A rental firm needs a tethered camera crawler for inspecting sewers. Its customers are drain contractors who hire a unit for a few days, lower it down a manhole on its tether, drive it along the pipe and record what they see. They also need to measure cracks from the picture. Few are trained on it. Units land nose first, get wedged and are hauled out dead by the tether. They come back dirty, and a workshop must turn them round between hires with ordinary tools.

The firm keeps its reels and control cases. They supply 120 V DC and a two-wire data link through an 8 mm tether with an aramid core, 80 g/m, with two 1.5 mm² power cores.

The lens must go low for small pipes and high for large ones, and keep its aim as its height changes. The front end must bear the whole crawler's weight, also crosswise, as the unit tips from hanging to standing.

| Need | Target or limit |
|---|---|
| Volume | 200 a year |
| Smallest bore | 200 mm wanted, 300 mm at most |
| Length without tether and plug | 850 mm at most |
| Width, equipped for large pipes | 420 mm at most |
| Mass | 25 kg |
| Lens above ground, large-pipe set-up | from 120 mm or less to 280 mm or more |
| View | endless turn about the pipe's axis; 90° off straight ahead, both ways |
| Speed | 20 m/min in large pipes, 10 m/min in the smallest |
| Slope, 20 m of tether out | 30° |
| Tether hauled on the level | 300 m |
| Power taken at the crawler | 320 W at most |
| Pull on the tether | 2,450 N |
| Downward push on the camera, at any height | 100 N |
| Sealing | IP68, 5 m of water |
| Air, all lamps on | up to 50 °C |

---

**What the hire trade does to it**

Three loads settle most sizes: 2,450 N on the tether, 100 N on the camera, and the crawler's own weight on its nose. The pieces add up to an estimated 28.9 kg, so I work with 284 N and not with the 25 kg target.

**A hull for 300 mm pipes**

Motors, converter and gear cases need a hull 140 mm wide. With a 38 mm wheel on each side that is already 216 mm, so a 200 mm pipe is out. With running gaps the solid wheels measure 232 mm overall. In a 300 mm pipe the axles settle about 48 mm below the pipe's centre. The discs on the middle wheels then come to 146 mm from the centre and the axle screws to 138 mm, inside the 150 mm radius.

For larger pipes, four 200 mm pneumatic wheels bolt on outside the solid ones. They lift the belly to 56 mm. The middle pair stays solid and hangs 21 mm below the belly, to catch ridges. Tracks would grip as well, but they trap grit and can't change size with the pipe.

**Two motors, six wheels**

Skid steering needs no steered joints to seal. Two 42 mm motors side by side would need 84 mm in a room 80 mm wide, so they lie one ahead of and one behind the middle axles. Each drives the middle axle of its own side through a 16:32 bevel pair.

Spur gears link the three axles on each side. One idler between axles would mean gears of 76.5 mm pitch diameter in a gear room 48 mm high. Three idlers of 25 teeth between axle gears of 27 span the 153 mm and keep all wheels turning the same way.

A gearhead gives 6.6 N m, doubled to 13.2; after losses I rate a side at 9.5 N m. Two sides on wheels of 100 mm radius pull 2 × 9.5 / 0.1 = 190 N. A 30° slope asks 142 N, and 20 m of tether about 15 N. On the level, 300 m of tether drags 300 × 0.08 × 9.81 × 0.5 = 118 N at an assumed friction of 0.5.

The axles are hardened 420 stainless. The whole weight on one pneumatic wheel gives about 110 MPa at the outer keyseat.

**Raising the lens without tipping it**

A telescopic column is too tall. For the 160 mm of travel asked, even two moving stages are 80 mm closed, and on a belly 56 mm up they hold a lens on top at 136 mm, not 120. A single arm tips the camera as it rises. A parallelogram of 329 mm arms keeps it level and folds along the hull. From 1° to 45° the lens goes from 103 to 330 mm.

Carrier and head weigh an estimated 5.1 kg, so they ask 5.1 × 9.81 × 0.329 = 16.5 N m when folded. The drive is rated at 22 N m, and two 80 N gas struts add about 6 N m there. At the top the struts outweigh the head, and the screw holds it down.

The drive is a Tr 16 × 2 lead screw whose bronze nut swings a 34 mm yoke. Its 2.4° lead angle locks it, so there is no brake to fail. At 45° the yoke's lever is 26.5 mm: 22 N m is 830 N on the nut. A 100 N push on the folded camera, with the head's weight, makes 49 N m and 1.5 kN, against thrust bearings good for 3.5 kN.

The price is paid in the lower arms. Folded, the two pairs run only 16.7 mm apart, so the same push puts about 0.8 kN along each lower arm.

**A head that turns for ever**

The fork rolls on a hollow spindle, with a twelve-way slip ring inside. Its motor gives 0.3 N m through 18:54 gears, rated at 0.6 N m after losses. Tilt uses a worm and 36 teeth: 0.35 N m, self-locking, 110° each way. The head is nearly balanced, so seal drag is the main load, and that needs a test. Both drives have slip clutches, at 1.3 and 0.7 N m, because customers will turn the head by hand.

Two parallel lasers, 66 mm apart, give the picture its scale. How fine a crack can be measured, and the error on a slanting wall, isn't shown yet and has to be worked out.

**Water, grit and gas**

Each axle, and each end of the lift shaft, runs in two O-rings behind a lip seal, which keeps grit off them. Most flat joints have O-rings in milled grooves. Hull and head are filled with nitrogen at 0.5 bar, which balances 5 m of water, and a pressure sensor in each reports a leak before the next hire.

**Hauling out a dead crawler**

The tether's conductors must not take the pull. Its aramid is cast into a resin cone in a split anchor, and two 3 mm wire ropes lead from there to two lugs milled from the rear block. In a bend one rope takes everything: 2.45 kN against 5 kN. An M6 eye bolt, pulled in line, would see 2,450 / 20.1 = 122 MPa. But a slanting pull also bends it: at 20° its 840 N sideways, 10 mm out, add about 780 MPa, and A4-70 yields at 450. A lug is 20 mm high, 13 mm thick at its root and 9 mm at its hole. Pulled square across, 20 mm out, it sees 2,450 × 20 / 563 = 87 MPa at the root, 2,450 × 12 / 270 = 109 MPa where it gets thinner and 2,450 × 9.5 / 186 = 125 MPa beside its hole; 6061 yields at 240.

Dragged wheels turn the motors into generators. A 4.7 ohm resistor on the hull's floor switches in at 26.6 V and burns 26.6² / 4.7 = 150 W, without needing the controller. Relays short the dead motors, so it serves only while power is on.

**A nose to land on**

A 12 mm rod hoop reaches 47 mm ahead of the folded camera's face. Rod and brackets are 420 stainless, bent soft and then hardened to a yield of 1,100 MPa. One corner alone may have to take the whole weight. That would bend a 4 mm bracket to about 1,370 MPa at its rear hoop screw and a 10 mm rod to about 1,430 MPa at the front one. With brackets of 5 mm and a rod of 12 it is 880 and 820 MPa, which soft stainless would not survive. The hoop hangs 50 mm below the axles, which puts its underside 1 mm under the folded camera's; at 20 mm the camera would land first.

The hoop is strong but springy. Under the whole weight its tip gives an estimated 19 mm, and after about 6 mm the camera touches the ground as well. Stiffer brackets and a thicker rod have to be worked out.

**Power down 300 m of wire**

The line has 7 ohms. At 3.3 A it drops 23 V, leaving 97 V and 320 W. An isolated converter makes 24 V from 43 to 160 V. Wheel bridges limited to 4.4 A each and the lift at 0.9 A take 233 W, lamps 25 W, and cameras, head, boards, the motor relays' coils at 0.8 W and the converter's own losses the rest.

Outside, one cable loops from the lift housing to the carrier. The camera's wires pass through a hollow tilt trunnion.

**Making two hundred**

Hull, arms, carrier and head are 6061, milled or turned: no moulds, and pockets can go wherever the cutter reaches on the dry side. Sheet pieces are laser-cut. The posts on the carrier and at the struts are 316 stainless; the two thick ones on the lift housing are 6061. Only the solid tyres, 1,200 a year, get a mould; the rims are spun. Motors, bearings, seals, cameras, struts and connectors are bought.

**Building and repairing it**

Gears and axles go into the body first, then side covers and seal carriers. Converter, motors and electronics tray follow from above, then the rear block. The deck comes with the lift drive already on it. Carrier and head are built on the bench and hung between the arms; hoop, handle, wheels and tether come last.

A pneumatic wheel comes off inflated with four screws. For 300 mm pipes its hub must come off too, with five more. Seal carriers have jacking threads, so the axles' seals change without taking off the side covers. Hex keys undo all these screws; the time for a whole turn-round, with washing and a refill of nitrogen, is to be tested.

**Against the brief**

Five things hold up the release, and the model below has none of them yet: a stiffer hoop with its brackets, a handle above the centre of gravity, a lighter hull, quicker gearheads and protected tyre valves.

- Volume: met; only the solid tyre needs a mould.
- Bore: 300 mm met in a clean, round pipe, with only 4 mm to spare at the middle wheels' discs; 200 mm missed.
- Length: met, 762 mm. Width: met, 373 mm over the tyre valves.
- Mass: missed, an estimated 28.9 kg. The hull needs more hollowing.
- Lens height: met, 103 to 330 mm.
- View: met, endless and 110° each way.
- Speed: met on solid wheels, at about 11.5 m/min of 10; their shoulders touch a 300 mm pipe at about 57 mm radius. Pneumatic wheels make 20 m/min on a flat floor only. In a 500 mm pipe they touch at about 94 mm radius and make 19 at the rated load: missed, so the gearheads must be quicker.
- Slope: 157 N asked of 190; grip on wet pipe to be tested.
- 300 m of tether: enough pull on a straight run; bends to be tested.
- Power: not shown. The sum comes to 320 W, with nothing to spare, and assumes a converter efficiency of 285 / 320 = 89%. Its spread and that of the current limits have to be worked out, and the wheel bridges' limits lowered to suit.
- Tether pull: met by the ropes, at 2.45 kN of 5, and by the lugs from any side, at about 125 MPa of 240; a slanting pull on one lug, the resin cone and the anchor's screws to be tested.
- Push on the camera: met by the lift drive, at 1.5 kN of 3.5. The upper arms' stress where they step inward has still to be worked out; the lower arms' posts, each held by one M5 screw, to be tested.
- Weight on the nose: missed. The hoop lands first and holds, even on one corner, at 880 MPa of 1,100, but it bends so far that the folded camera touches too. A sudden set-down doubles the load, to 1,760 MPa in a bracket and 1,640 in the rod if the camera takes none of it, so both must be sized for that; a hard landing on one corner, and how hard the camera then touches, to be tested.
- IP68: to be tested.
- 50 °C: to be tested first. The lamp LEDs' junctions are estimated at 110 °C or more, so their life at that heat must be worked out, and their current cut if it falls short.

Some hazards and trade-offs remain. The tyre valves stand 14 mm proud of the sidewalls and can be knocked, so they need shorter stems or a guard. The low hoop passes about 17 mm from the wall of a 300 mm pipe, and on solid wheels 9 mm above a flat floor, so steps at pipe joints are to be tested. Carried by its handle, the crawler hangs tail down. That load swings as it is lifted, so the handle must pivot above the centre of gravity. With nothing but the gearing to hold its wheels on a slope when power is off, the crawler could roll onto someone at the manhole. So two relays on the drive board, which close when their coils are dead, then short both motors; it can only creep, but skids when hauled out dead.

design.py (build123d, millimetres) builds the pieces and their assembly, and ends with product, the parts list, where each made piece names the folder of its shop programs. Its other words: bodies: what moves as one, the first standing still; joins: how the copies of a body hold; joints: a tree, each at 0 in the pose drawn; stops: copies that meet at the end of a range; loops: pins that close a linkage; couples: gears, screws, belts and cables; rolls: how it runs on the floor; cables: drawn only; order: each copy with the way it comes from, and how far; show: about six seconds of the product at work; along: threaded on before the wire is fixed; yearly: how many are made in a year; spec: the ratings, loads, sizes and flows of such a product; drives: what moves each axis; tools: tool points with their payload; tolerances: datums, sizes and fits that matter, by piece. Part 1 of 5:

FILE: design.py
"""Tethered sewer inspection crawler: six driven axles, a parallelogram lift and a roll-and-tilt zoom camera.

x runs to the rear, z up; the left side is -y. Hull pieces have their origin on the middle axle, carrier pieces on the upper arms' top pivot,
head pieces on the tilt axis, and round pieces lie along their own z.
"""

import math
from contextlib import contextmanager
from functools import cache

from build123d import *


# ---- Hull
AXLE_Z, STATION = 100, 153
NOSE, TAIL, HALF, LOW, TOP, DECK_TOP = -236, 204, 70, -44, 50, 58
SHOULDER, CHIN, BROW, BROW_X, NOSE_EDGE = 43, 16, 40, -204, 3
HOLLOW_Z, HOLLOW_R, HOLLOW_STEP, THROAT_R, THROAT_Z, HOLLOW_BACK = 18, 43, -199, 31, 19, -176
LUG_X, LUG_Z, LUG_R = -192, 65, 7
TUB_FRONT, TUB_REAR, TUB_HALF, TUB_FLOOR, TUB_R = -160, 188, 40, -40, 11
RIB_NEAR, RIB_FAR, RIB_TOP = 36, 48, -24  # the ribs that carry the drive motors
BED_X, BED_TOP = 122, -34.5  # the raised floor that cools the converter
BRAKE_BED_X, BRAKE_AT, BRAKE_SIZE, BRAKE_EARS, BRAKE_HOLES = -133, (-146, 12), (25, 38, 12), 2, [(0, -15), (0, 15)]  # and the one for the brake resistor, SOT-227
BAYS = ((BRAKE_BED_X, -RIB_FAR), (-RIB_NEAR, RIB_NEAR), (RIB_FAR, BED_X))
LOW_HOLLOWS = [(start + 1, end - 1) for start, end in BAYS]
UNDERCUT, LOW_UNDERCUT, HIGH_UNDERCUT = 10, (-39.5, -27), (27, 38.5)  # the tub's walls are hollowed from the dry side
FRONT_HOLLOW, FRONT_UNDERCUT = (TUB_FRONT - UNDERCUT, -100), (BED_TOP + 0.5, HIGH_UNDERCUT[0])
COVER_Y, COVER_HALF, COVER_FRONT, COVER_R = 65, 41, -228, 14
GEARBOX_Y, GEARBOX_R, GEARBOX_FRONT, CARRIER_SEAT = 53, 24, -220, 44
SEAL_LAND = 3.5  # from an opening to the middle of its O-ring
GROOVE = {2: (2.6, 1.5), 1.5: (2, 1.15)}  # cord: width and depth of its groove
DECK_SPIGOT = 3
BEARINGS = {"6002": (15, 32, 9), "6902": (15, 28, 7), "6803": (17, 26, 5), "6805": (25, 37, 7), "6701": (12, 18, 4)}
# Each bearing is tight only on the ring that turns against its load: m5 on the shaft and H7 in the seat, but N7 and h6 in the rolling fork
SEAT = {"6002": 32.01, "6902": 28.01, "6803": 26.02, "6805": 36.98, "6701": 18.01}
LAND = {"6002": 15.01, "6902": 15.01, "6803": 17.01, "6805": 24.99, "6701": 12.01}
SCREW_ROW = 34
CARRIER_SCREWS, JACK_HOLES = [(x, z) for x in (-10, 10) for z in (-SCREW_ROW, SCREW_ROW)], [(0, -SCREW_ROW), (0, SCREW_ROW)]
DOWEL_HOLES = {5: (4.98, 5.02), 2.5: (2.48, 2.52)}  # dowel: the hole that it is pressed into, and the one that slides over it
COVER_DOWELS, COVER_DOWEL_DEPTH = [(x, SCREW_ROW) for x in (-180, 180)], 7.5
COVER_SLOT = (6, 5.08)  # the rear dowel places a side cover; the front one stands in this slot and only keeps it level. Hole and slot are masked for anodising
LUG_SCREWS = [(-93, SCREW_ROW), (-60, SCREW_ROW)]
COVER_SCREWS = [(x, z) for x in (-192, -93, -60, 60, 93) for z in (-SCREW_ROW, SCREW_ROW)] + [(188, 0)]
DECK_SCREWS = [(-147 + 47 * k, y) for k in range(8) for y in (-51, 51)] + [(x, s * y) for x, y in ((-170, 20), (198, 30)) for s in (-1, 1)]
VALVE_X = 168
TAIL_PORT = (-34, 34, -28, 32)  # y and z of the opening behind the rear block
BLOCK_END, BLOCK_STEP, REAR_LAMP_Y, REAR_LAMP_Z, SOCKET_Z = 232, 218, 37, 21, -15
BLOCK_SCREWS = [(s * y, z) for y, z in ((56, 36), (19, 42)) for s in (-1, 1)], [(y, -34) for y in (-53, 53)]
TOW_LUGS, TOW_REACH, TOW_LUG_R, TOW_HOLE = [(y, -14) for y in (-46, 46)], 13, 10, 8
BLOCK_EDGE, REAR_WINDOW_SEAT, REAR_RING = 1.5, 5, 7
REAR_RING_THREAD, REAR_RING_TAP, REAR_RING_PILOT, REAR_RING_SLOT = (35, 1.5, 4.5), 6.2, 33.5, 1.2
REAR_CAMERA_SEAT, REAR_CAMERA_SCREW_Z = 8, REAR_LAMP_Z - 13.3
EARTH_THREAD = 7.8
EARTH_STUD, BLOCK_STUD, BODY_STUD, TRAY_STUD, DECK_STUD = (22, -4), (-22, -4), (42, -33), (54, -17), (133, -31)  # the tether's earth, and the bonds that lead it on
PAD_SCREWS = [(224, y) for y in (-32, 32)]
SHELL_R, SHELL_BORE, SHELL_CONE, SHELL_GUARD, SHELL_LENGTH, SHELL_SEAM, SHELL_SEAT = 21, 42.5, 44, 52, 66, 0.4, 5
SHELL_SCREWS, SHELL_KEEPERS, SHELL_KEEPER_Z = [(y, z) for y in (-15, 15) for z in (9, 35)], (-35, 35), 22
ANCHOR_R, ANCHOR_NOSE, ANCHOR_LENGTH, ANCHOR_SEAT, ANCHOR_SCREWS = 14, 42, 56, 4, [(y, z) for y in (-10, 10) for z in (8, 21, 34)]
ANCHOR_BORE, ANCHOR_CONE = 8.1, 25
ROPE_HOLES, ROPE_SLEEVE, ROPE_SLEEVE_AT, ROPE_STOP = [(10.2, 0), (-10.2, 0)], 40, 125, 10

# ---- Wheel drives
MODULE, AXLE_TEETH, IDLER_TEETH, BACKLASH = 1.5, 27, 25, 0.12
IDLER_X = [MODULE * (AXLE_TEETH + IDLER_TEETH) / 2 + k * MODULE * IDLER_TEETH for k in range(3)]
BEVEL_TEETH, BEVEL_FACE, MOTOR_Y, PINION_BEARING_X = (16, 32), 8, 6, 26.5
AXLE_D, AXLE_END_D, AXLE_START, AXLE_SHOULDER, AXLE_END = 15, 12, 44, 93, 117.5
SEAL_TRACK_D, SEAL_TRACK_Y = 14.94, 74.5  # under the bearing's bore, so that its ring passes freely
GEAR_Y, GEAR_FACE, END_PLAY, BEVEL_SEAT, END_THREAD, IDLER_BORE, IDLER_HOLE, IDLER_PIN_HOLE = 54.5, 8, 0.2, (18, 38), 10, 11.98, 5.5, 7.97  # N6 for the needle bearing
IDLER_PIN, IDLER_HUB = 22, (GEARBOX_Y + END_PLAY - GEAR_Y, COVER_Y - END_PLAY - GEAR_Y)
SEAL_FLANGE, SEAL_FLATS, SPIGOT_RING, SHAFT_RINGS, LIP_SEAT, SEAL_LENGTH = (5, 9), 48, 1.4, (11.5, 16.2), 20.5, 26
MOTOR_D, MOTOR_LENGTH, MOTOR_PCD, BRACKET_FOOT, BRACKET_TOP = 42, 108, 35, 27, 27
RING_DOWEL_HOLE, RING_DOWEL_DEPTH, RING_DOWEL, BRACKET_FOOT_T = 6.01, 3.5, 10, 7.5
TRAY = (-155, 183, -30, 30)
TRAY_T, TRAY_SCREW_Y = 2, 12
DRIVE_BOARD_X, DRIVE_BOARD, BRIDGES = -103, (100, 58), (-11.5, 1)
DRIVE_BOARD_HOLES = [(x, y) for x in (-46, 46) for y in (-25, 25)]
CONVERTER_X, CONVERTER_EARS, CONVERTER_HOLES = 155, 10, [(x, y) for x in (-25.4, 25.4) for y in (-24.1, 24.1)]  # half-brick pattern
MODEM_X, MODEM_HOLES = 88, [(x, y) for x in (-22, 22) for y in (-18, 18)]
INLET_BOARD_X, INLET_BOARD, INLET_BOARD_HOLES = 161, (44, 58), [(x, y) for x in (-17, 17) for y in (-24, 24)]
INLET_PLUGS = {"tether": (0, 11), "converter": (0, -11)}
BOARD_T = 1.6
DRIVE_PLUGS = {"supply": (36, 7), "left motor": (-33, 11), "right motor": (-14, 11), "left encoder": (-46, 8), "right encoder": (-46, -7), "lift motor": (7, 23),
               "switches": (14, -23), "modem": (31, -23), "lift cable": (43, -11), "rear lamps": (33, 25.3), "brake": (1, -23.5)}
LAMP_PLUGS = {"lift cable": (7, 7.5), "head": (-7, 7.5), "pod lamps": (7, -7.5), "side lamps": (-7, -7.5)}
HEAD_PLUGS = {"slip ring": (37.5, 0, -1), "roll motor": (5, 11.5, 1), "tilt motor": (5, -11.5, 1), "home switch": (33, -11.5, -1), "camera": (-33, -7, -1), "face board": (-33, 5, -1)}  # and the way that each opens along x
IDLER_RIB = 6  # an upright rib ties each idler's boss to the gear case's roof and floor
POCKET_ENDS = [22, *[x + s * IDLER_RIB / 2 for x in IDLER_X for s in (-1, 1)], 131]
LIGHTENING = [(a, b, *z) for a, b in zip(POCKET_ENDS[::2], POCKET_ENDS[1::2]) for z in ((7, GEARBOX_R), (-GEARBOX_R, -7))] + [(a + 8, b - 8, -GEARBOX_R, GEARBOX_R) for a, b in zip(IDLER_X, IDLER_X[1:])]  # pockets inside the side covers' seals
NOSE_POCKET_END, NOSE_WALL = -174, 3

# ---- Wheels
SMALL_R, SMALL_IN, SMALL_OUT, CORE_R, CORE_FACE_R, SMALL_RIBS = 65, 78, 116, 54, 36, 24
HUB_PCD, WHEEL_PCD, PILOT_D, WHEEL_Y = 48, 66, 36, 145
TYRE_R, TYRE_HALF, TREAD_PITCHES, TREAD_DEPTH = 100, 27, 22, 2.5
RIM_T, RIM_WELL, RIM_LIP, RIM_DEPTH, VALVE_Z = 1.5, 45, 57, 25, 10
VALVE_THREAD, VALVE_HOLE = (7.7, 0.794), 8.5  # Schrader 8V1, ISO 4570
SLEEVE, SLEEVE_THREAD, SLEEVE_SHANK, SLEEVE_RUN_OUT, SLEEVE_SLOT, RIM_NUT = 11.5, (10, 1), 7.7, 1.8, 1.2, 5
HUB_FACE, HUB_TOP, HUB_NOTCH = WHEEL_Y - RIM_T - RIM_NUT, WHEEL_Y + 2, 4

# ---- Front hoop and carrying handle
HOOP_D, HOOP_Y, HOOP_Z, HOOP_START, HOOP_BEND = 12, 80, -50, -290, -398
BRACKET_T, BRACKET_BEND, BRACKET_Y, BRACKET_HIGH, FOOT_Z, FOOT_END, FOOT_HALF = 5, 6, (46, 71), 34, -47, -330, (6, 9)
BRACKET_SCREWS, HOOP_SCREWS = [(56, 4), (56, 25)], (-302, -321)
HANDLE_PIVOT, HANDLE_Y, HANDLE_Z, HANDLE_W, HANDLE_H = (-70, 58), 89, 66.5, 8, 10
HANDLE_START, HANDLE_BEND, HANDLE_SCREWS, CROSSBAR_X, CROSSBAR_T = 52, 185, (60, 72, 84), 214, 4
CROSSBAR_Y = round(math.sqrt(HANDLE_Y**2 - (CROSSBAR_X - HANDLE_BEND) ** 2), 2)
LUG_T, HANDLE_SPRING = 6, 1

# ---- Lift
SHAFT_X, SHAFT_Z, ARM, LIFT_ANGLE = 107, 92, 329, 44
LINK_DX, LINK_DZ = -40, -16  # from the upper arms' pivots to the lower arms'
HOUSING_FRONT, HOUSING_REAR, HOUSING_HALF, HOUSING_TOP, HOUSING_EDGE = -42, 152, 37, 118, 5
NOTCH_REAR, NOTCH_HALF, NOTCH_Z, LIFT_SOCKET_X = -10, 16, 86, -24
WELL, SHELF_Z, THRUST_RIB_X, THRUST_RIB_Y = (-33, 138, -21, 21), 79, 43, 16.6  # the room for motor and lead screw
HOUSING_FEET, HOUSING_BOLTS = [(x, y) for x in (-37, 14) for y in (-32, 32)], [(146.5, y) for y in (-24, 0, 24)]
LEAD_D, LEAD, LEAD_Z, THRUST_BLOCKS, BLOCK_T, BLOCK_LOW, BLOCK_SCREW_Y = 16, 2, 62, (61, 128), 10, 15, 16.5  # Tr 16 x 2
YOKE, YOKE_PLUMB, YOKE_HUB_R, YOKE_TIP_R, YOKE_Y = 34, 6.2, 13.5, 9, (10.6, 19.8)  # it hangs plumb at this angle of the arms
NUT_HALF, NUT_HIGH, NUT_LOW, NUT_LUG = 13, 11, 13.5, 6.5
LIFT_BEARING_Y, YOKE_SEAT_D, CAP_PCD, LIFT_MOTOR_PCD, LIFT_MOTOR_LENGTH = 25.5, 17, 35, 26, 72
CAP_FLANGE, CAP_RING, CAP_SHAFT_RINGS, CAP_LIP_SEAT = 5, -3.2, (2, 6.7), 11.5
THRUST_D, THRUST_HIGH, THRUST_RECESS, PLAIN_BUSH, LEAD_JOURNAL, LEAD_LAND = 18, 5.5, 1.5, (10.02, 12.02, 6), 7.7, 9.98  # f7 journals
LEAD_SHIM, LEAD_SOCKET, LEAD_PIN, LEAD_SLOT = 0.5, -33, -38.5, (2.7, 3.7)  # the shims, behind the rear bearing, are chosen for 0.05 of end play at most
LIFT_LIMITS, LIFT_TOP_STOP = (1, 45), 46  # past its limits the nut meets the rear thrust washer at 0.3 degrees, and the screw's collar at the top
HALL_REACH, HALL_LEAD = 18, 2.5  # from a switch's screw to its sensor, which trips this far before its magnet stands over it
UPPER_Y, UPPER_BASE_Y, LOWER_Y, LOWER_BASE_Y, JOGGLE = (41, 49), (55, 66), (71, 79), 67, (34, 72)
LIFT_TRACK, SQUARE, SQUARE_CORNERS, SQUARE_PLAY = (33, 53.6), 10, 13.8, 0.04  # the lift shaft's seal track and its square ends
JOURNAL, BUSH_D, CAP_T, CLAMP_V, ARM_EDGE = 10, 13, 3.3, -12, 1
SPARE_PINS = [(137, 10), (200, 6)]
STRUT_Y, STRUT_PIN, STRUT_TUBE, STRUT_ROD = 58.5, (121, 10), (30, 161), 128

# ---- Carrier and lamps
NECK_FRONT, NECK_REAR, NECK_HALF, NECK_LOW, NECK_TOP, LID_T = -50, 17, 38, -28, 20, 5
NECK_ROOM, NECK_ROOM_X = (-23, 23, -19, 11), -38
POD_FRONT, POD_FACE_T, LAMP_Y, LAMP_Z = -80, 5, 33, -5
POD_SCREWS = [(s * y, z) for y, z in ((57, -4.5), (19, 18.5), (34, -26)) for s in (-1, 1)] + [(0, -17)]
POD_BOLTS, POD_SEAL, POD_WIRE_Z = [(-11, 4), (11, 4)], (-33, 33, -18.5, 13), -12
LID_SCREWS, NECK_SOCKET_Z = [(y, z) for y in (-32, 32) for z in (-20, 9)], -7
LAMP_BOARD, LAMP_BOARD_Z, LAMP_BOARD_HOLES, LAMP_SPACER = (44, 22), -0.5, [(-18.5, 0), (18.5, 0)], 20
HEAT_RIB, HEAT_RIB_Z, LAMP_PAD_T, LAMP_PAD_GAP = (20, 5), -4, 2, 1.6  # a rib behind the lamp board takes its heat through a gap pad
LAMP_BORE, LAMP_DEPTH, WINDOW_D, WINDOW_T, LED_SCREW_R, LED_WIRES, LED_WIRE_WAY = 26.4, 22, 30, 3, 9, 7, 6.5
WINDOW_SEAT = WINDOW_T + GROOVE[1.5][1]  # squeezes the window's O-ring by 0.35, and by 0.17 with cord, glass and seat at their limits
ROLL_Z, CAN_FRONT, CAN_REAR, CAN_SOLE = -95, -36, 2, -118
CAN_ROOM, CAN_BOLTS = (-31, -3, -19, 19), [(x, y) for x in (-20, -9) for y in (-30, 30)]
SPINDLE_BOLTS = [(y, z) for y in (-25, 25) for z in (-5, 5)]
SIDE_LAMP_Y, SIDE_LAMP_Z, SIDE_LAMP_FRONT, SIDE_LAMP_R, SIDE_LAMP_LENGTH, SIDE_FLAT = 76, -55, -83, 19, 58, 15
SIDE_WIRE_X, SIDE_SCREW_X, SIDE_SCREW_Z, SIDE_FOOT_T, SIDE_FOOT_SCREWS = -30, -32, 6.5, 7, [(-27, -15), (-27, 15)]
SIDE_SPIGOT, SIDE_WAY, SIDE_GLAND = (5, 4), 5.1, 7.3  # the lamp brackets' hollow spigots, the holes that guide them, and their O-rings' seats

# ---- Camera head
TILT_X, FORK_R, FORK_GAP, FORK_SPLIT, FORK_BASE, FORK_REAR, CHEEK_R = -178, 58, 37, 46, 64, 135, 32
FORK_BORE_R, FORK_FLOOR, CHEEK_ROOM_R, CHEEK_ROOM_END, CHEEK_FLOOR, COVER_ROOM = 39.5, 67, 18.5, 118, 43.2, 52.6
CHEEK_SCREWS, CHEEK_NOTCH = [(x, z) for x in (6, 66, 126) for z in (-26, 26)] + [(-26, 0)], 6.5
HUB_SCREWS, CHEEK_WINDOW_X = [(y, z) for y in (-20, 20) for z in (-44, 44)], 75
HUB_BOSS_R, HUB_FRONT, HUB_PLATE_R, PLATE_T, SPINDLE_BORE = 27, 93, 23, 2, 12.7
HUB_BEARING, HUB_SPIGOT, HUB_LIP_SEATS, HUB_MOUTH, HUB_RING = 117, 129, (125.5, 130.5), 135.5, 130.6
SPINDLE_SEAT, SPINDLE_LAND, SPINDLE_TRACK, SPINDLE_FLANGE = 19.96, (HUB_FRONT + 0.3, HUB_BEARING + BEARINGS["6805"][2]), 28, 136
ROLL_MODULE, ROLL_TEETH, ROLL_GEAR_X, ROLL_FACE, ROLL_BACKLASH, NUT_X = 0.8, (18, 54), 82, 6, 0.08, 75.5
HOME_R, HOME_Z, ROLL_SLEEVE_R, ROLL_WASHER, ROLL_SPRING = 15.5, 8.2, 13, 1, 1.5
SLIP_RING_X, ROTOR_END, ROTOR_FLATS, SLIP_SCREW_X, DRIVER_T, DRIVER_POST, DRIVER_POSTS = 76.5, 73, 4, 88, 1.5, 18, [(-26, -9), (-26, 9)]
ROLL_CENTRES = ROLL_MODULE * sum(ROLL_TEETH) / 2
TILT_MODULE, TILT_TEETH, TILT_WORM_D, TILT_Y, TILT_MOTOR_X = 0.5, 36, 6, 47, 16
TILT_CENTRES = (TILT_WORM_D + TILT_MODULE * TILT_TEETH) / 2
TILT_BEARING_Y, TILT_SCREWS, WORM_LUG_SCREWS, WORM_LUG_X, TILT_FOOT = 40.3, [(19, 2), (19, 8)], [(-14.5, -0.6), (-13, -6.3)], (-8, -4.9), 2.6
TILT_DOWELS, WORM_LUG_DOWELS, TILT_DOWEL_DEPTH, TILT_LEAD_IN = [(19, -2.5), (19, 13)], [(-14.2, 4), (-10.7, -10)], 3.5, (0.45, 0.78)
GLAND_HEAD, GLAND_SPIGOT, GLAND_NOSE, GLAND_LIP, GLAND_SHAFT_RING, GLAND_RING = 25, 23, 33.3, (21, 3), 37.3, 37.5  # the tilt pivots' seal housings
TRUNNION_TRACK, TRUNNION_SEAT = 15, 32.5
HEAD_BOARD_X, HEAD_BOARD, HEAD_BOARD_HOLES = 56, (88, 35), [(x, y) for x in (-40.5, 40.5) for y in (-14, 14)]
BARREL_HALF, BARREL_HIGH, BARREL_REAR, FLANGE_BACK, FACE_BACK, FACE_X, FACE_R, FACE_EDGE = 36.5, 36, 46, -14, -23, -37, 55.5, 4
BARREL_ROOM, FACE_ROOM, FACE_ROOM_X = (-25, 25, -27, 27), (-25, 25, -43, 43), -16
FACE_SCREWS = [(y, z) for y in (-32.5, 32.5) for z in (-37, -13, 13, 37)] + [(y, z) for y in (-9, 9) for z in (-50.5, 50.5)]
FACE_LEDS, LASERS, LENS_D = [(y, z) for y in (-18, 18) for z in (-38, 38)], [(0, -33), (0, 33)], 44
LASER_D, LASER_LENGTH, LASER_GLASS, LASER_NOSE, LASER_FLOOR = 6.5, 10, 1.2, 2.5, 8.3  # the last three are depths under the face
MOUNT_D, MOUNT_T, MOUNT_HIGH, MOUNT_PCD = 17, 1.5, 3.5, 12.6
FACE_BOARD_HOLES, PLATE_SCREWS = [(y, z) for y in (-9.5, 9.5) for z in (-39, 39)], [(y, z) for y in (-12, 12) for z in (-31.5, 31.5)]
CAMERA_SCREWS, HEAD_VALVE_X = [(y, z) for y in (-17, 17) for z in (-17, 17)], 18

PITCH = {1.6: 0.35, 2: 0.4, 2.5: 0.45, 3: 0.5, 4: 0.7, 5: 0.8, 6: 1}
CLEARANCE = {1.6: 1.8, 2: 2.4, 2.5: 2.9, 3: 3.4, 4: 4.5, 5: 5.5, 6: 6.6}
HEAD = {1.6: 3, 2: 3.8, 2.5: 4.5, 3: 5.5, 4: 7, 5: 8.5, 6: 10}
X, Y, Z = Vector(1, 0, 0), Vector(0, 1, 0), Vector(0, 0, 1)
SIDES = (-1, 1)
CUT, KEEP = Mode.SUBTRACT, Mode.INTERSECT
ON_BASE = (Align.CENTER, Align.CENTER, Align.MIN)


# ==== Sketches and features


def polar(r, degrees):
    return r * math.cos(math.radians(degrees)), r * math.sin(math.radians(degrees))


def circle_of(diameter, count, start=0):
    return [polar(diameter / 2, start + 360 * k / count) for k in range(count)]


def outline(points):
    """A face through (u, v) corners. (u, v, r) rounds that corner; (u, v, "arc") is a point on an arc between its neighbours."""
    spots, path = [Vector(p[0], p[1]) for p in points], []
    for k, point in enumerate(points):
        here = spots[k]
        if len(point) == 2 or point[2] == "arc":
            path.append((here, len(point) == 3))
            continue
        a, b = (spots[k - 1] - here).normalized(), (spots[(k + 1) % len(spots)] - here).normalized()
        half = math.radians(a.get_angle(b)) / 2
        leg, middle = point[2] / math.tan(half), point[2] / math.sin(half) - point[2]
        path += [(here + a * leg, False), (here + (a + b).normalized() * middle, True), (here + b * leg, False)]
    edges = []
    for k, (here, on_arc) in enumerate(path):
        after, after_on_arc = path[(k + 1) % len(path)]
        if on_arc:
            edges.append(Edge.make_three_point_arc(path[k - 1][0], here, after))
        elif not after_on_arc and (after - here).length > 1e-6:
            edges.append(Edge.make_line(here, after))
    return Face(Wire(edges))


def rect(u0, u1, v0, v1, r=0, grow=0):
    corners = [(u0 - grow, v0 - grow), (u1 + grow, v0 - grow), (u1 + grow, v1 + grow), (u0 - grow, v1 + grow)]
    return outline([(*c, r + grow) if r else c for c in corners])


def disc(r, u=0, v=0):
    return Face(Wire.make_circle(r, Plane((u, v, 0))))


def plane_at(axis, level):
    """Sketch planes: (y, z) across x, (x, z) across y, (x, y) across z."""
    return {"x": Plane.YZ.offset(level), "y": Plane.XZ.offset(-level), "z": Plane.XY.offset(level)}[axis]


def spots(axis, level, points):
    return [plane_at(axis, level).from_local_coords(Vector(*p)) for p in points]


def slab(sketch, axis, start, end, mode=Mode.ADD):
    """Extrudes a sketch, or several, along an axis from start to end."""
    faces = [plane_at(axis, start) * f for f in (sketch if isinstance(sketch, list) else [sketch])]
    extrude(faces, abs(end - start), dir={"x": X, "y": Y, "z": Z}[axis] * math.copysign(1, end - start), mode=mode)


def turned(profile, mode=Mode.ADD):
    """Revolves (radius, z) corners about z."""
    revolve(Plane.XZ * outline(profile), Axis.Z, mode=mode)


def bored(places, way, profile, mode=CUT):
    """A round feature of (radius, depth) corners at each place, going in along way."""
    tool = Solid.revolve(Plane.XZ * outline([(0, profile[0][1]), *profile, (0, profile[-1][1])]), 360, Axis.Z)
    add([Plane(p, z_dir=way) * tool for p in places], mode=mode)


def drilled(places, way, d, depth):
    bored(places, way, [(d / 2, 0), (d / 2, depth)])


def tapped(places, way, m, depth):
    """A blind thread, and the tap drill's run-out under it."""
    core = (m - PITCH[m]) / 2
    bored(places, way, [(m / 2, 0), (m / 2, depth), (core, depth), (core, depth + 2 * PITCH[m])])


def counterbored(places, way, m, seat, depth):
    head, shank = math.ceil(2 * HEAD[m] + 1) / 4, CLEARANCE[m] / 2
    bored(places, way, [(head, 0), (head, seat), (shank, seat), (shank, depth)])


def countersunk(places, way, m, depth):
    head, shank = 1.12 * m, CLEARANCE[m] / 2
    bored(places, way, [(head, 0), (shank, head - shank), (shank, depth)])


def bearing_seat(number, depth):
    r = SEAT[number] / 2
    return [(r + 0.4, 0), (r, 0.4), (r, depth)]


def ring_groove(r, root, z, cord):
    """Corners of a turned O-ring groove that starts at z."""
    return [(r, z), (root, z), (root, z + GROOVE[cord][0]), (r, z + GROOVE[cord][0])]


def seal_groove(line, cord, axis, level, inward):
    """The groove of a face O-ring round line, which is (u0, u1, v0, v1, corner radius)."""
    width, depth = GROOVE[cord]
    slab(Face(rect(*line, width / 2).outer_wire(), [rect(*line, -width / 2).outer_wire()]), axis, level, level + inward * depth, CUT)


def round_of(box, r, land):
    u0, u1, v0, v1 = box
    return u0 - land, u1 + land, v0 - land, v1 + land, r + land


def keyseat(d, width, start, end):
    """A DIN 6885 keyseat on the +x side of a shaft."""
    slab(rect(-width / 2, width / 2, start, end, width / 2), "x", d / 2 - 0.6 * width, d, CUT)


def keyway_top(d, width):
    return d / 2 + 0.4 * width + 0.2


def keyway(d, width, start, end):
    """A DIN 6885 keyway on the +x side of a bore."""
    slab(rect(0, keyway_top(d, width), -width / 2, width / 2), "z", start, end, CUT)


def flank(module, teeth, backlash):
    """(radius, half angle in degrees) along a 20 degree involute, from root to tip."""
    pitch, pressure = module * teeth / 2, math.radians(20)
    base, root, tip = pitch * math.cos(pressure), pitch - 1.25 * module, pitch + module
    involute = lambda a: math.tan(a) - a
    half = lambda r: math.degrees((math.pi * module / 2 - backlash) / (2 * pitch) + involute(pressure) - involute(math.acos(min(base / r, 1))))
    start = max(base, root)
    return [(r, half(r)) for r in ([root] if root < base else []) + [start, start + 0.4 * (tip - start), tip]]


def gear_outline(module, teeth, backlash):
    """One tooth points along +x."""
    side, points = flank(module, teeth, backlash), []
    for k in range(teeth):
        for way, run in ((-1, side), (1, side[::-1])):
            points += [(*polar(r, 360 * k / teeth + way * a), *(["arc"] if (r, a) == side[-2] else [])) for r, a in run]
    return outline(points)


def lead_angle(module, worm_d):
    return math.degrees(math.atan(module / worm_d))


def worm_wheel_teeth(module, teeth, worm_d, width, backlash):
    """Right-handed teeth about z = 0."""
    twist = math.degrees(width * module / worm_d / (module * teeth / 2))
    start = Location((0, 0, -width / 2), (0, 0, -twist / 2)) * gear_outline(module, teeth, backlash)
    add(Solid.extrude_linear_with_rotation(start, (0, 0, 0), (0, 0, width), twist))


def worm_gap(module):
    """Width of a worm's groove at its root."""
    return math.pi * module / 2 - 2.5 * module * math.tan(math.radians(20))


def worm_thread(module, worm_d, start, end):
    """A right-handed single start; the middle of its groove passes +x at z = 0."""
    lead, root, out = math.pi * module, worm_d / 2 - 1.25 * module, worm_d / 2 + 1.1 * module
    narrow = worm_gap(module) / 2
    wide = narrow + (out - root) * math.tan(math.radians(20))
    section = Plane.XZ * outline([(root, -narrow), (out, -wide), (out, wide), (root, narrow)])
    turn = Solid.sweep(section, Wire([Edge.make_helix(lead, lead, worm_d / 2)]), is_frenet=True)
    for k in range(math.floor((start - wide) / lead), math.ceil((end + wide) / lead)):
        add(Pos(0, 0, k * lead) * turn, mode=CUT)


def lamp_socket(place, way, across, depth=LAMP_DEPTH):
    """Seat of a window with its O-ring, a reflector and an LED board."""
    bored([place], way, [(WINDOW_D / 2 + 0.05, 0), (WINDOW_D / 2 + 0.05, WINDOW_SEAT), (LAMP_BORE / 2, WINDOW_SEAT), (LAMP_BORE / 2, depth)])
    tapped([Vector(place) + way * depth + across * s * LED_SCREW_R for s in SIDES], way, 2, 3.1)


def spigot_seat(place, way, depth, drill_point=0):
    """Guides a lamp bracket's spigot, and squeezes the O-ring round it."""
    gland, width, r = SIDE_GLAND / 2, GROOVE[1.5][0], SIDE_WAY / 2
    bored([place], way, [(gland + 0.3, 0), (gland, 0.3), (gland, width), (r, width), (r, depth), (0, depth + drill_point)])


TUB = (TUB_FRONT, TUB_REAR, -TUB_HALF, TUB_HALF)
GEARBOX = (GEARBOX_FRONT, STATION + GEARBOX_R, -GEARBOX_R, GEARBOX_R)
CHEEK_ROOM = (-CHEEK_ROOM_R, CHEEK_ROOM_END, -CHEEK_ROOM_R, CHEEK_ROOM_R)
STATIONS = (-STATION, 0, STATION)
SEAL_LINES = {  # line and cord of each face seal
    "deck": (round_of(TUB, TUB_R, SEAL_LAND), 2),
    "cover": (round_of(GEARBOX, GEARBOX_R, SEAL_LAND), 2),
    "tail": (round_of(TAIL_PORT, 8.5, SEAL_LAND), 2),
    "housing": (round_of(WELL, 4.2, 3.2), 2),
    "lid": (round_of(NECK_ROOM, 6.5, 3), 1.5),
    "pod": ((*POD_SEAL, 8), 1.5),
    "can": (round_of(CAN_ROOM, 8.5, 2.4), 1.5),
    "spindle": ((-13, 13, -13, 13, 13), 1.5),
    "cheek": (round_of(CHEEK_ROOM, CHEEK_ROOM_R, 2.6), 1.5),
    "face": (round_of(FACE_ROOM, 9, 2.6), 1.5),
}


# ==== Hull


def hull_section(top):
    lean = top - SHOULDER
    return outline([(-HALF, LOW), (HALF, LOW), (HALF, SHOULDER), (HALF - lean, top), (lean - HALF, top), (-HALF, SHOULDER)])


def u_shape(r, centre, top):
    return outline([(-r, top), (-r, centre), (0, centre - r, "arc"), (r, centre), (r, top)])


def cover_outline(grow=0):
    front, half = COVER_FRONT - grow, COVER_HALF + grow
    return outline([(front, -half, COVER_R + grow), (TAIL, -half), (TAIL, half), (front, half, COVER_R + grow)])


def bracket_feet(side):
    return [(side * (RIB_NEAR + RIB_FAR) / 2, side * MOTOR_Y + k * BRACKET_FOOT) for k in SIDES]


def make_body():
    above = LUG_Z + LUG_R + 1
    with BuildPart() as part:
        slab(outline([(NOSE, LOW + CHIN), (NOSE + CHIN, LOW), (TAIL, LOW), (TAIL, TOP), (HOLLOW_BACK, TOP), (HOLLOW_BACK, DECK_TOP), (BROW_X, DECK_TOP), (NOSE, BROW, 6)]), "y", -HALF, HALF)
        slab(hull_section(DECK_TOP), "x", NOSE, TAIL, KEEP)
        # The nose: strut lugs, and the hollow that takes the folded camera
        for s in SIDES:
            slab(outline([(LUG_X - LUG_R, TOP), (LUG_X + LUG_R, TOP), (LUG_X + LUG_R, LUG_Z), (LUG_X, LUG_Z + LUG_R, "arc"), (LUG_X - LUG_R, LUG_Z)]), "y", s * THROAT_R, s * HOLLOW_R)
            slab(outline([(NOSE, s * (HALF - NOSE_EDGE)), (NOSE + NOSE_EDGE, s * HALF), (NOSE, s * HALF)]), "z", LOW, above, CUT)
        slab(u_shape(HOLLOW_R, HOLLOW_Z, above), "x", NOSE, HOLLOW_STEP, CUT)
        slab(u_shape(THROAT_R, THROAT_Z, above), "x", NOSE, HOLLOW_BACK, CUT)
        bored([(NOSE, 0, HOLLOW_Z)], X, [(HOLLOW_R + 2, 0), (HOLLOW_R - 1, 3)])
        slab(outline([(NOSE, -HOLLOW_R - 2), (NOSE + 3, 1 - HOLLOW_R), (NOSE + 3, HOLLOW_R - 1), (NOSE, HOLLOW_R + 2)]), "z", HOLLOW_Z, above, CUT)
        tapped(spots("x", NOSE, [(s * y, z) for y, z in BRACKET_SCREWS for s in SIDES]), X, 5, 10.5)
        # The tub, with two ribs for the motors
        slab(rect(*TUB, TUB_R), "z", RIB_TOP, TOP, CUT)
        slab([rect(RIB_FAR, *TUB[1:], TUB_R), rect(TUB_FRONT, -RIB_FAR, *TUB[2:], TUB_R)], "z", BED_TOP, RIB_TOP, CUT)
        slab([rect(*bay, *TUB[2:], TUB_R) for bay in BAYS], "z", TUB_FLOOR, RIB_TOP, CUT)
        slab([rect(*bay, -TUB_HALF - UNDERCUT, TUB_HALF + UNDERCUT, TUB_R + UNDERCUT) for bay in LOW_HOLLOWS], "z", *LOW_UNDERCUT, CUT)
        slab(rect(*TUB, TUB_R, UNDERCUT), "z", *HIGH_UNDERCUT, CUT)
        slab(rect(*FRONT_HOLLOW, *TUB[2:], TUB_R + UNDERCUT), "z", *FRONT_UNDERCUT, CUT)
        for s in SIDES:
            drilled(spots("z", RIB_TOP, bracket_feet(s)), -Z, RING_DOWEL_HOLE, RING_DOWEL_DEPTH)
            tapped(spots("z", RIB_TOP, bracket_feet(s)), -Z, 4, 12.4)
        tapped([(CONVERTER_X + x, y, BED_TOP) for x, y in CONVERTER_HOLES] + [(BRAKE_AT[0] + x, BRAKE_AT[1] + y, BED_TOP) for x, y in BRAKE_HOLES], -Z, 3, 6.8)
        tapped([(*BODY_STUD, RIB_TOP)], -Z, 4, EARTH_THREAD)
        seal_groove(*SEAL_LINES["deck"], "z", TOP, -1)
        tapped(spots("z", TOP, DECK_SCREWS), -Z, 4, 7.5)
        slab(rect(*TAIL_PORT, 8.5), "x", TUB_REAR - TUB_R, TAIL, CUT)
        seal_groove(*SEAL_LINES["tail"], "x", TAIL, -1)
        tapped(spots("x", TAIL, sum(BLOCK_SCREWS, [])), -X, 5, 11)
        # A gear case in each side
        for s in SIDES:
            drilled([(LUG_X, s * HOLLOW_R, LUG_Z)], -s * Y, 5, HOLLOW_R - THROAT_R)
            slab(cover_outline(0.2), "y", s * COVER_Y, s * HALF, CUT)
            slab(rect(*GEARBOX, GEARBOX_R), "y", s * GEARBOX_Y, s * COVER_Y, CUT)
            slab([rect(*sorted((k * x0, k * x1)), z0, z1, 4.2) for x0, x1, z0, z1 in LIGHTENING for k in SIDES], "y", s * (TUB_HALF + 3), s * COVER_Y, CUT)
            end, r = NOSE_POCKET_END, GEARBOX_R
            slab(outline([(end, -r, 5.2), (end, r, 5.2), (GEARBOX_FRONT + r, r), (GEARBOX_FRONT, 0, "arc"), (GEARBOX_FRONT + r, -r)]), "y", s * (HOLLOW_R + NOSE_WALL), s * COVER_Y, CUT)
            slab(rect(HOLLOW_STEP + NOSE_WALL, end, -r, r, 5.2), "y", s * (THROAT_R + NOSE_WALL), s * COVER_Y, CUT)
            drilled([(x, s * COVER_Y, -s * z) for x, z in COVER_DOWELS], -s * Y, DOWEL_HOLES[5][0], COVER_DOWEL_DEPTH)
            seal_groove(*SEAL_LINES["cover"], "y", s * COVER_Y, -s)
            for x in STATIONS:
                floor = 10 if x else GEARBOX_Y - TUB_HALF
                bored([(x, s * GEARBOX_Y, 0)], -s * Y, [*bearing_seat("6002", 9), (13.5, 9), (13.5, floor)])
            drilled([(k * x, s * GEARBOX_Y, 0) for x in IDLER_X for k in SIDES], -s * Y, IDLER_PIN_HOLE, IDLER_PIN + END_PLAY + GEARBOX_Y - COVER_Y)
            tapped(spots("y", s * COVER_Y, COVER_SCREWS + [(x + u, z) for x in STATIONS for u, z in CARRIER_SCREWS]), -s * Y, 4, 10.2)
    return part.part


def make_side_cover():
    with BuildPart() as part:
        slab(cover_outline(), "z", 0, HALF - COVER_Y)
        top = HALF - COVER_Y
        slab([rect(*sorted((k * 28, k * 125)), *sorted((s * 7, s * 23)), 4.2) for k in SIDES for s in SIDES], "z", 0, 2.5, CUT)
        bored([(x, 0, top) for x in STATIONS], -Z, [(CARRIER_SEAT / 2 + 0.6, 0), (CARRIER_SEAT / 2, 0.6), (CARRIER_SEAT / 2, top)])
        countersunk(spots("z", top, COVER_SCREWS), -Z, 4, top)
        front, rear = COVER_DOWELS
        drilled([(*rear, top)], -Z, DOWEL_HOLES[5][1], top)
        with BuildSketch(), Locations(front):
            SlotOverall(*COVER_SLOT)
        extrude(amount=top, mode=CUT)
        drilled([(x + u, v, top) for x in STATIONS for u, v in CARRIER_SCREWS], -Z, CLEARANCE[4], top)
    return part.part


def make_deck():
    under = TOP - DECK_SPIGOT
    with BuildPart() as part:
        slab(hull_section(DECK_TOP), "x", HOLLOW_BACK + 0.2, TAIL - 0.1)
        slab(rect(NOSE, TAIL, -HALF, HALF), "z", TOP, DECK_TOP, KEEP)
        slab(rect(*TUB, TUB_R, -0.2), "z", under, TOP)
        slab(rect(TUB_FRONT + 4, -50, 4 - TUB_HALF, TUB_HALF - 4, 8.5), "z", under, DECK_TOP - 4, CUT)  # headroom for the drive board
        slab([rect(*span, 4 - TUB_HALF, TUB_HALF - 4, 8.5) for span in ((-29, 6), (22, 126))], "z", under, DECK_TOP - 5, CUT)
        slab(rect(151, TUB_REAR - 4, 4 - TUB_HALF, TUB_HALF - 4, 8.5), "z", under, DECK_TOP - 7.5, CUT)  # and for the inlet board
        slab(rect(*WELL, 2.2), "z", under, DECK_TOP, CUT)
        seal_groove(*SEAL_LINES["housing"], "z", DECK_TOP, -1)
        counterbored(spots("z", DECK_TOP, DECK_SCREWS), -Z, 4, 4.2, DECK_TOP - TOP)
        tapped(spots("z", DECK_TOP, HOUSING_FEET + HOUSING_BOLTS), -Z, 4, 8.1)
        drilled([(VALVE_X, 0, DECK_TOP)], -Z, 8, DECK_TOP - under)  # M8 x 1 for the fill valve
        tapped([(*DECK_STUD, under)], Z, 4, EARTH_THREAD)
    return part.part


def make_rear_block():
    ring, pilot = REAR_RING_THREAD[0], REAR_RING_PILOT / 2
    with BuildPart() as part:
        slab(hull_section(TOP), "x", TAIL, BLOCK_END)
        chamfer(part.edges().group_by(Axis.X)[-1], BLOCK_EDGE)
        slab(rect(-HALF - 1, HALF + 1, LOW - 1, 2), "x", BLOCK_STEP, BLOCK_END, CUT)  # open at the sides, to drill the tow lugs
        for s in SIDES:
            bored([(BLOCK_END, s * REAR_LAMP_Y, REAR_LAMP_Z)], -X, [(ring / 2, 0), (ring / 2, REAR_RING_TAP), (pilot, REAR_RING_TAP), (pilot, REAR_RING)])
            lamp_socket((BLOCK_END - REAR_RING, s * REAR_LAMP_Y, REAR_LAMP_Z), -X, Z, LAMP_DEPTH - REAR_RING)
            drilled([(BLOCK_END - LAMP_DEPTH, s * (REAR_LAMP_Y - LED_WIRES), REAR_LAMP_Z)], -X, LED_WIRE_WAY, BLOCK_END - LAMP_DEPTH - TAIL)
        bored([(BLOCK_END, 0, REAR_LAMP_Z)], -X, [(12.05 + BLOCK_EDGE, 0), (12.05, BLOCK_EDGE), (12.05, REAR_WINDOW_SEAT), (8.5, REAR_WINDOW_SEAT), (8.5, REAR_CAMERA_SEAT), (10.05, REAR_CAMERA_SEAT), (10.05, BLOCK_END - TAIL)])
        tapped([(TAIL, 0, REAR_CAMERA_SCREW_Z)], X, 3, 6)  # holds the rear camera
        tapped(spots("x", TAIL, [EARTH_STUD, BLOCK_STUD]), X, 4, EARTH_THREAD)
        drilled([(BLOCK_STEP, 0, SOCKET_Z)], -X, 20, BLOCK_STEP - TAIL)  # M20 x 1.5 for the tether socket
        hole, r = BLOCK_STEP + TOW_REACH, TOW_LUG_R
        for y, z in TOW_LUGS:  # either bears the whole pull from any side, at about 125 MPa
            slab(rect(BLOCK_STEP - 1, BLOCK_STEP + 8, z - r, z + r), "y", y - 6.5, y + 6.5)
            slab(outline([(BLOCK_STEP - 1, z - r), (hole, z - r), (hole + r, z, "arc"), (hole, z + r), (BLOCK_STEP - 1, z + r)]), "y", y - 4.5, y + 4.5)
            drilled([(hole, y + 4.5, z)], -Y, TOW_HOLE, 9)
        counterbored(spots("x", BLOCK_END, BLOCK_SCREWS[0]), -X, 5, 7, BLOCK_END - TAIL)
        counterbored(spots("x", BLOCK_STEP, BLOCK_SCREWS[1]), -X, 5, 3, BLOCK_STEP - TAIL)
        tapped(spots("z", TOP, PAD_SCREWS), -Z, 4, 7.6)
    return part.part


def make_lamp_ring():
    """Screws flush into the rear block, down to metal, and so clamps a window on its O-ring. z runs inward."""
    (d, _, threaded), pilot = REAR_RING_THREAD, REAR_RING_PILOT / 2 - 0.2
    with BuildPart() as part:
        turned([(15, 0), (d / 2 - 0.3, 0), (d / 2, 0.3), (d / 2, threaded - 0.3), (pilot, threaded + 0.6), (pilot, REAR_RING), (13, REAR_RING), (13, 2)])
        slab(rect(-1.1, 1.1, -d, d), "z", 0, REAR_RING_SLOT, CUT)  # for its spanner
    return part.part


def make_handle_pad():
    top = HANDLE_Z - CROSSBAR_T
    with BuildPart() as part:
        slab(rect(TAIL + 2, BLOCK_END - 2, -52, 52), "z", TOP, top)
        chamfer(part.edges().group_by(Axis.Z)[-1], 2)
        counterbored(spots("z", top, PAD_SCREWS), -Z, 4, 7, top - TOP)
    return part.part


def shell_ring():
    r = SHELL_R
    with BuildPart() as part:
        turned([(11.5, 0), (r - 1, 0), (r, 1), (r, SHELL_CONE), (11.5, SHELL_LENGTH), (9, SHELL_LENGTH), (9, SHELL_GUARD), (6, SHELL_GUARD), (6, SHELL_BORE), (11, SHELL_BORE), (11, 0.5)])
    return part.part


def make_plug_shell():
    """The lower half. Four screws draw the halves onto the plug and the bend guard."""
    with BuildPart() as part:
        add(shell_ring())
        slab(rect(-SHELL_SEAM / 2, SHELL_R, -SHELL_R, SHELL_R), "z", 0, SHELL_LENGTH, CUT)
        tapped(spots("x", -SHELL_SEAM / 2, SHELL_SCREWS), -X, 3, 7.6)
    return part.part

def make_plug_shell_cap():
    with BuildPart() as part:
        add(shell_ring())
        slab(rect(-SHELL_R, SHELL_SEAM / 2, -SHELL_R, SHELL_R), "z", 0, SHELL_LENGTH, CUT)
        counterbored(spots("x", SHELL_R, SHELL_SCREWS), -X, 3, SHELL_R - SHELL_SEAT, SHELL_R)
        for angle in SHELL_KEEPERS:
            drilled([(*polar(SHELL_R, angle), SHELL_KEEPER_Z)], Vector(polar(-1, angle)), 4, 11)
    return part.part


def anchor_ring():
    # The halves close on a cone of resin that is cast on the tether's aramid, and the tether leaves by a bell mouth of 45 radius
    r, bore, end = ANCHOR_R, ANCHOR_BORE / 2, ANCHOR_LENGTH
    with BuildPart() as part:
        turned([(7, 0), (r - 1, 0), (r, 1), (r, ANCHOR_NOSE), (8, end), (bore + 1.6, end), (bore + 0.4, end - 6, "arc"), (bore, end - 12), (bore, ANCHOR_CONE)])
        bored(spots("z", 0, ROPE_HOLES), Z, [(2.25, 0), (1.75, 0.5), (1.75, ANCHOR_NOSE), (3.5, ANCHOR_NOSE), (3.5, end)])  # a rope on each side, so that they pull along the tether
    return part.part


def make_tether_anchor():
    with BuildPart() as part:
        add(anchor_ring())
        slab(rect(0, ANCHOR_R, -ANCHOR_R, ANCHOR_R), "z", 0, ANCHOR_LENGTH, CUT)
        drilled(spots("x", 0, ANCHOR_SCREWS), -X, 3, ANCHOR_R)
    return part.part


def make_anchor_cap():
    with BuildPart() as part:
        add(anchor_ring())
        slab(rect(-ANCHOR_R, 0, -ANCHOR_R, ANCHOR_R), "z", 0, ANCHOR_LENGTH, CUT)
        slab([Location((y, z), 90 - math.copysign(90, y)) * rect(-3.2, 12, -3.2, 3.2, 3.2) for y, z in ANCHOR_SCREWS], "x", ANCHOR_SEAT, ANCHOR_R, CUT)
        drilled(spots("x", 0, ANCHOR_SCREWS), X, CLEARANCE[3], ANCHOR_SEAT)
    return part.part


# ==== Wheel drives


def axle(inner_end):
    r, track, end = LAND["6002"] / 2, SEAL_TRACK_D / 2, AXLE_END_D / 2
    turned([*inner_end, (r, GEARBOX_Y), (9.5, GEARBOX_Y), (9.5, GEAR_Y), (r, GEAR_Y), (r, SEAL_TRACK_Y), (track, SEAL_TRACK_Y), (track, AXLE_SHOULDER - 1.5), (track - 0.5, AXLE_SHOULDER),
            (end, AXLE_SHOULDER), (end, AXLE_END - 0.5), (end - 0.5, AXLE_END), (0, AXLE_END)])
    keyseat(AXLE_D, 5, GEAR_Y + 0.2, GEAR_Y + 10.2)
    keyseat(AXLE_END_D, 4, AXLE_SHOULDER + 2, AXLE_SHOULDER + 22)
    tapped([(0, 0, AXLE_END)], -Z, 5, END_THREAD)


def make_axle():
    with BuildPart() as part:
        axle([(0, AXLE_START), (AXLE_D / 2 - 0.5, AXLE_START), (LAND["6002"] / 2, AXLE_START + 0.5)])
    return part.part


def make_middle_axle():
    (start, shoulder), r, end = BEVEL_SEAT, LAND["6002"] / 2, AXLE_END_D / 2
    with BuildPart() as part:
        axle([(0, start), (end - 0.5, start), (end, start + 0.5), (end, shoulder), (r - 0.4, shoulder), (r, shoulder + 0.4)])
        keyseat(AXLE_END_D, 4, start + 3, start + 17)
    return part.part


def make_axle_gear():
    width, bore = COVER_Y - GEAR_Y - END_PLAY, AXLE_D / 2 + 0.02
    with BuildPart() as part:
        slab(gear_outline(MODULE, AXLE_TEETH, BACKLASH), "z", 0, GEAR_FACE)
        slab(disc(11.5), "z", GEAR_FACE, width)
        bored([(0, 0, 0)], Z, [(bore + 0.5, 0), (bore, 0.5), (bore, width)])
        keyway(AXLE_D, 5, 0, width)
    return part.part


def make_idler():
    with BuildPart() as part:
        slab(gear_outline(MODULE, IDLER_TEETH, BACKLASH), "z", 0, GEAR_FACE)
        slab(disc(7.5), "z", *IDLER_HUB)
        bored([(0, 0, IDLER_HUB[0])], Z, [(IDLER_BORE / 2 + 0.4, 0), (IDLER_BORE / 2, 0.4), (IDLER_BORE / 2, IDLER_HUB[1] - IDLER_HUB[0])])
        drilled(spots("z", 0, circle_of(22, 6)), Z, IDLER_HOLE, GEAR_FACE)
    return part.part


def make_seal_carrier():
    """z = 0 is the side cover's inner face."""
    spigot, bore, (under, over) = CARRIER_SEAT / 2 - 0.015, AXLE_D / 2 + 0.1, SEAL_FLANGE
    grooves = [p for z in SHAFT_RINGS for p in ring_groove(bore, 9.15, z, 2)][::-1]
    with BuildPart() as part:
        turned([(spigot - 0.4, 0), (spigot, 0.4), *ring_groove(spigot, 20.4, SPIGOT_RING, 2), (spigot, under), (COVER_HALF, under), (COVER_HALF, over - 0.5), (COVER_HALF - 0.5, over), (20, over), (15, over + 5),
                (15, SEAL_LENGTH - 0.5), (14.5, SEAL_LENGTH), (12.4, SEAL_LENGTH), (12, SEAL_LENGTH - 0.4), (12, LIP_SEAT), (bore, LIP_SEAT), *grooves, (bore, 10), (13, 10), (13, 9), *bearing_seat("6002", 9)[::-1]])
        slab([rect(*sorted((s * SEAL_FLATS / 2, s * COVER_HALF)), -COVER_HALF, COVER_HALF) for s in SIDES], "z", under, over, CUT)
        drilled(spots("z", over, CARRIER_SCREWS), -Z, CLEARANCE[4], over - under)
        drilled(spots("z", over, JACK_HOLES), -Z, 4, over - under)  # two of its screws jack it off when the seals are changed
    return part.part


def make_motor_bracket():
    """The motor's face is z = 0, and y is up. The boss carries the pinion's bearing, close behind its teeth."""
    thick, foot, boss = RIB_FAR - RIB_NEAR, RIB_TOP + BRACKET_FOOT_T, RIB_FAR - PINION_BEARING_X
    with BuildPart() as part:
        half = [(BRACKET_FOOT + 5, RIB_TOP), (BRACKET_FOOT + 5, foot), (22, foot), (22, BRACKET_TOP, 3)]
        slab(outline(half + [(-p[0], *p[1:]) for p in half[::-1]]), "z", 0, thick)
        slab(centred((MOTOR_PCD, MOTOR_PCD), 5), "z", thick, boss)
        bored([(0, 0, boss)], -Z, [*bearing_seat("6803", 5), (11.5, 5), (11.5, boss)])
        drilled([(0, 0, 0)], Z, 25.5, 2)  # clears the motor's spigot, so that the pinion's bearing alone centres it
        counterbored(spots("z", boss, DRIVE_MOTOR_SCREWS), -Z, 3, boss - 6, boss)
        drilled([(s * BRACKET_FOOT, foot, thick / 2) for s in SIDES], -Y, RING_DOWEL_HOLE, BRACKET_FOOT_T)
        tapped([(MOTOR_Y + s * TRAY_SCREW_Y, BRACKET_TOP, thick / 2) for s in SIDES], -Y, 3, 6.8)
    return part.part


def make_tray():
    with BuildPart() as part:
        slab(rect(*TRAY, 5), "z", 0, TRAY_T)
        drilled(spots("z", 0, TRAY_POSTS), Z, 4.2, TRAY_T)
        drilled([(*TRAY_STUD, 0)], Z, 5.4, TRAY_T)
        screws = [(MODEM_X + x, y) for x, y in MODEM_HOLES] + TRAY_SCREWS
        drilled(spots("z", 0, screws), Z, CLEARANCE[3], TRAY_T)
    return part.part


TRAY_SCREWS = [(s * (RIB_NEAR + RIB_FAR) / 2, k * TRAY_SCREW_Y) for s in SIDES for k in SIDES]
TRAY_POSTS = [(DRIVE_BOARD_X + x, y) for x, y in DRIVE_BOARD_HOLES] + [(INLET_BOARD_X + x, y) for x, y in INLET_BOARD_HOLES]


# ==== Wheels: z is the distance from the robot's middle plane


CORE_KNEE, CORE_WEB, DISC_RECESS, HUB_FLANGE, HUB_CAP, HUB_SEAT, HUB_HOLLOW = 95, 110, 2.2, 11.5, 3, 8.5, 28
CORE_SEAT = [(CORE_R, SMALL_IN), (CORE_R, CORE_KNEE), (CORE_FACE_R, 113), (CORE_FACE_R, SMALL_OUT)]


def make_wheel_core():
    bore, pilot = AXLE_END_D / 2 + 0.02, PILOT_D / 2 - 0.03
    with BuildPart() as part:
        turned([(CORE_R - 2, SMALL_IN), *CORE_SEAT, (pilot, SMALL_OUT), (pilot, SMALL_OUT + 1.6), (pilot - 0.4, SMALL_OUT + 2), (bore, SMALL_OUT + 2), (bore, AXLE_SHOULDER), (11, AXLE_SHOULDER), (11, CORE_WEB), (CORE_FACE_R, CORE_WEB), (CORE_R - 2, CORE_KNEE - 1)])
        keyway(AXLE_END_D, 4, AXLE_SHOULDER, SMALL_OUT + 2)
        drilled(spots("z", CORE_WEB, circle_of(HUB_PCD, 5)), Z, 4, SMALL_OUT - CORE_WEB)
    return part.part


def make_solid_tyre():
    crown = lambda r: [(r, SMALL_IN), (r - 0.5, 94), (r - 7.5, 107, "arc"), (r - 25, SMALL_OUT)]
    with BuildPart() as ribs:
        turned([*crown(SMALL_R), *CORE_SEAT[::-1]])
        slab([Rot(0, 0, 360 * k / SMALL_RIBS) * rect(42, SMALL_R + 1, -2, 2) for k in range(SMALL_RIBS)], "z", SMALL_IN, SMALL_OUT, CUT)
    with BuildPart() as part:
        turned([(SMALL_R - 3.5, SMALL_IN), (SMALL_R - 4, 93), (SMALL_R - 10.5, 105, "arc"), (41, 113), (38, 114), (CORE_FACE_R, 114), *CORE_SEAT[2::-1]])
        add(ribs.part)
    return part.part


def make_wheel_disc():
    top = SMALL_OUT + 7
    with BuildPart() as part:
        turned([(PILOT_D / 2, SMALL_OUT), (39, SMALL_OUT), (39, SMALL_OUT + 1.5), (29.5, top), (11, top), (10.5, top - 0.5), (10.5, SMALL_OUT + DISC_RECESS), (PILOT_D / 2, SMALL_OUT + DISC_RECESS)])
        counterbored(spots("z", top, circle_of(HUB_PCD, 5)), -Z, 4, 3, 7)
    return part.part


def make_wheel_hub():
    face, top, pilot = HUB_FACE, HUB_TOP, PILOT_D / 2 - 0.3
    with BuildPart() as part:
        turned([(PILOT_D / 2 + 0.4, SMALL_OUT), (29, SMALL_OUT), (29, face - HUB_FLANGE), (38, face - HUB_FLANGE), (38.5, face - HUB_FLANGE + 0.5), (38.5, face), (pilot, face), (pilot, top - 0.5), (pilot - 0.5, top),
                (0, top), (0, top - HUB_CAP), (HUB_HOLLOW / 2, top - HUB_CAP), (HUB_HOLLOW / 2, face - HUB_CAP), (PILOT_D / 2, face - HUB_CAP), (PILOT_D / 2, SMALL_OUT + 0.4)])
        slab([disc(3.2, *p) for p in circle_of(PILOT_D + 2.6, 4, 45)], "z", top - HUB_NOTCH, top, CUT)
        counterbored(spots("z", face, circle_of(HUB_PCD, 5)), -Z, 4, HUB_SEAT, face - SMALL_OUT)
        drilled(spots("z", face, circle_of(WHEEL_PCD, 4, 45)), -Z, 6, HUB_FLANGE)
    return part.part


RIM_CORNER, RIM_FLARE = 4, 7


def rim_dish():
    """Half of a split rim, for 1.5 bar. z = 0 is the face on which the halves meet."""
    well, t = RIM_WELL, RIM_T
    turned([(PILOT_D / 2, 0), (well + t, 0, RIM_CORNER + t), (well + t, RIM_DEPTH - t, RIM_FLARE - t), (RIM_LIP, RIM_DEPTH - t), (RIM_LIP, RIM_DEPTH), (well, RIM_DEPTH, RIM_FLARE), (well, t, RIM_CORNER), (PILOT_D / 2, t)])
    drilled(spots("z", 0, circle_of(WHEEL_PCD, 4, 45)), Z, SLEEVE_THREAD[0] + 0.3, t)


def make_inner_rim():
    with BuildPart() as part:
        rim_dish()
    return part.part


def make_outer_rim():
    with BuildPart() as part:
        rim_dish()
        drilled([(RIM_WELL + 3, 0, VALVE_Z)], -X, VALVE_HOLE, 4)
    return part.part


def make_bolt_sleeve():
    """A hollow bolt. Four of them, with nuts behind, hold the rim's halves together against the tube's 1.4 kN; the wheel's own screws pass through them, so it comes off whole and inflated."""
    r, end = SLEEVE_THREAD[0] / 2, -SLEEVE_SHANK
    with BuildPart() as part:
        turned([(3.2, end), (r - 0.6, end), (r, end + 0.6), (r, 0), (6.5, 0), (6.5, 1.6), (5.25, 1.6), (5.25, SLEEVE - 0.5), (4.75, SLEEVE), (3.2, SLEEVE)])
        slab(rect(-r, r, -0.85, 0.85), "z", end, end + SLEEVE_SLOT, CUT)  # a blade holds it while its nut is tightened
    return part.part
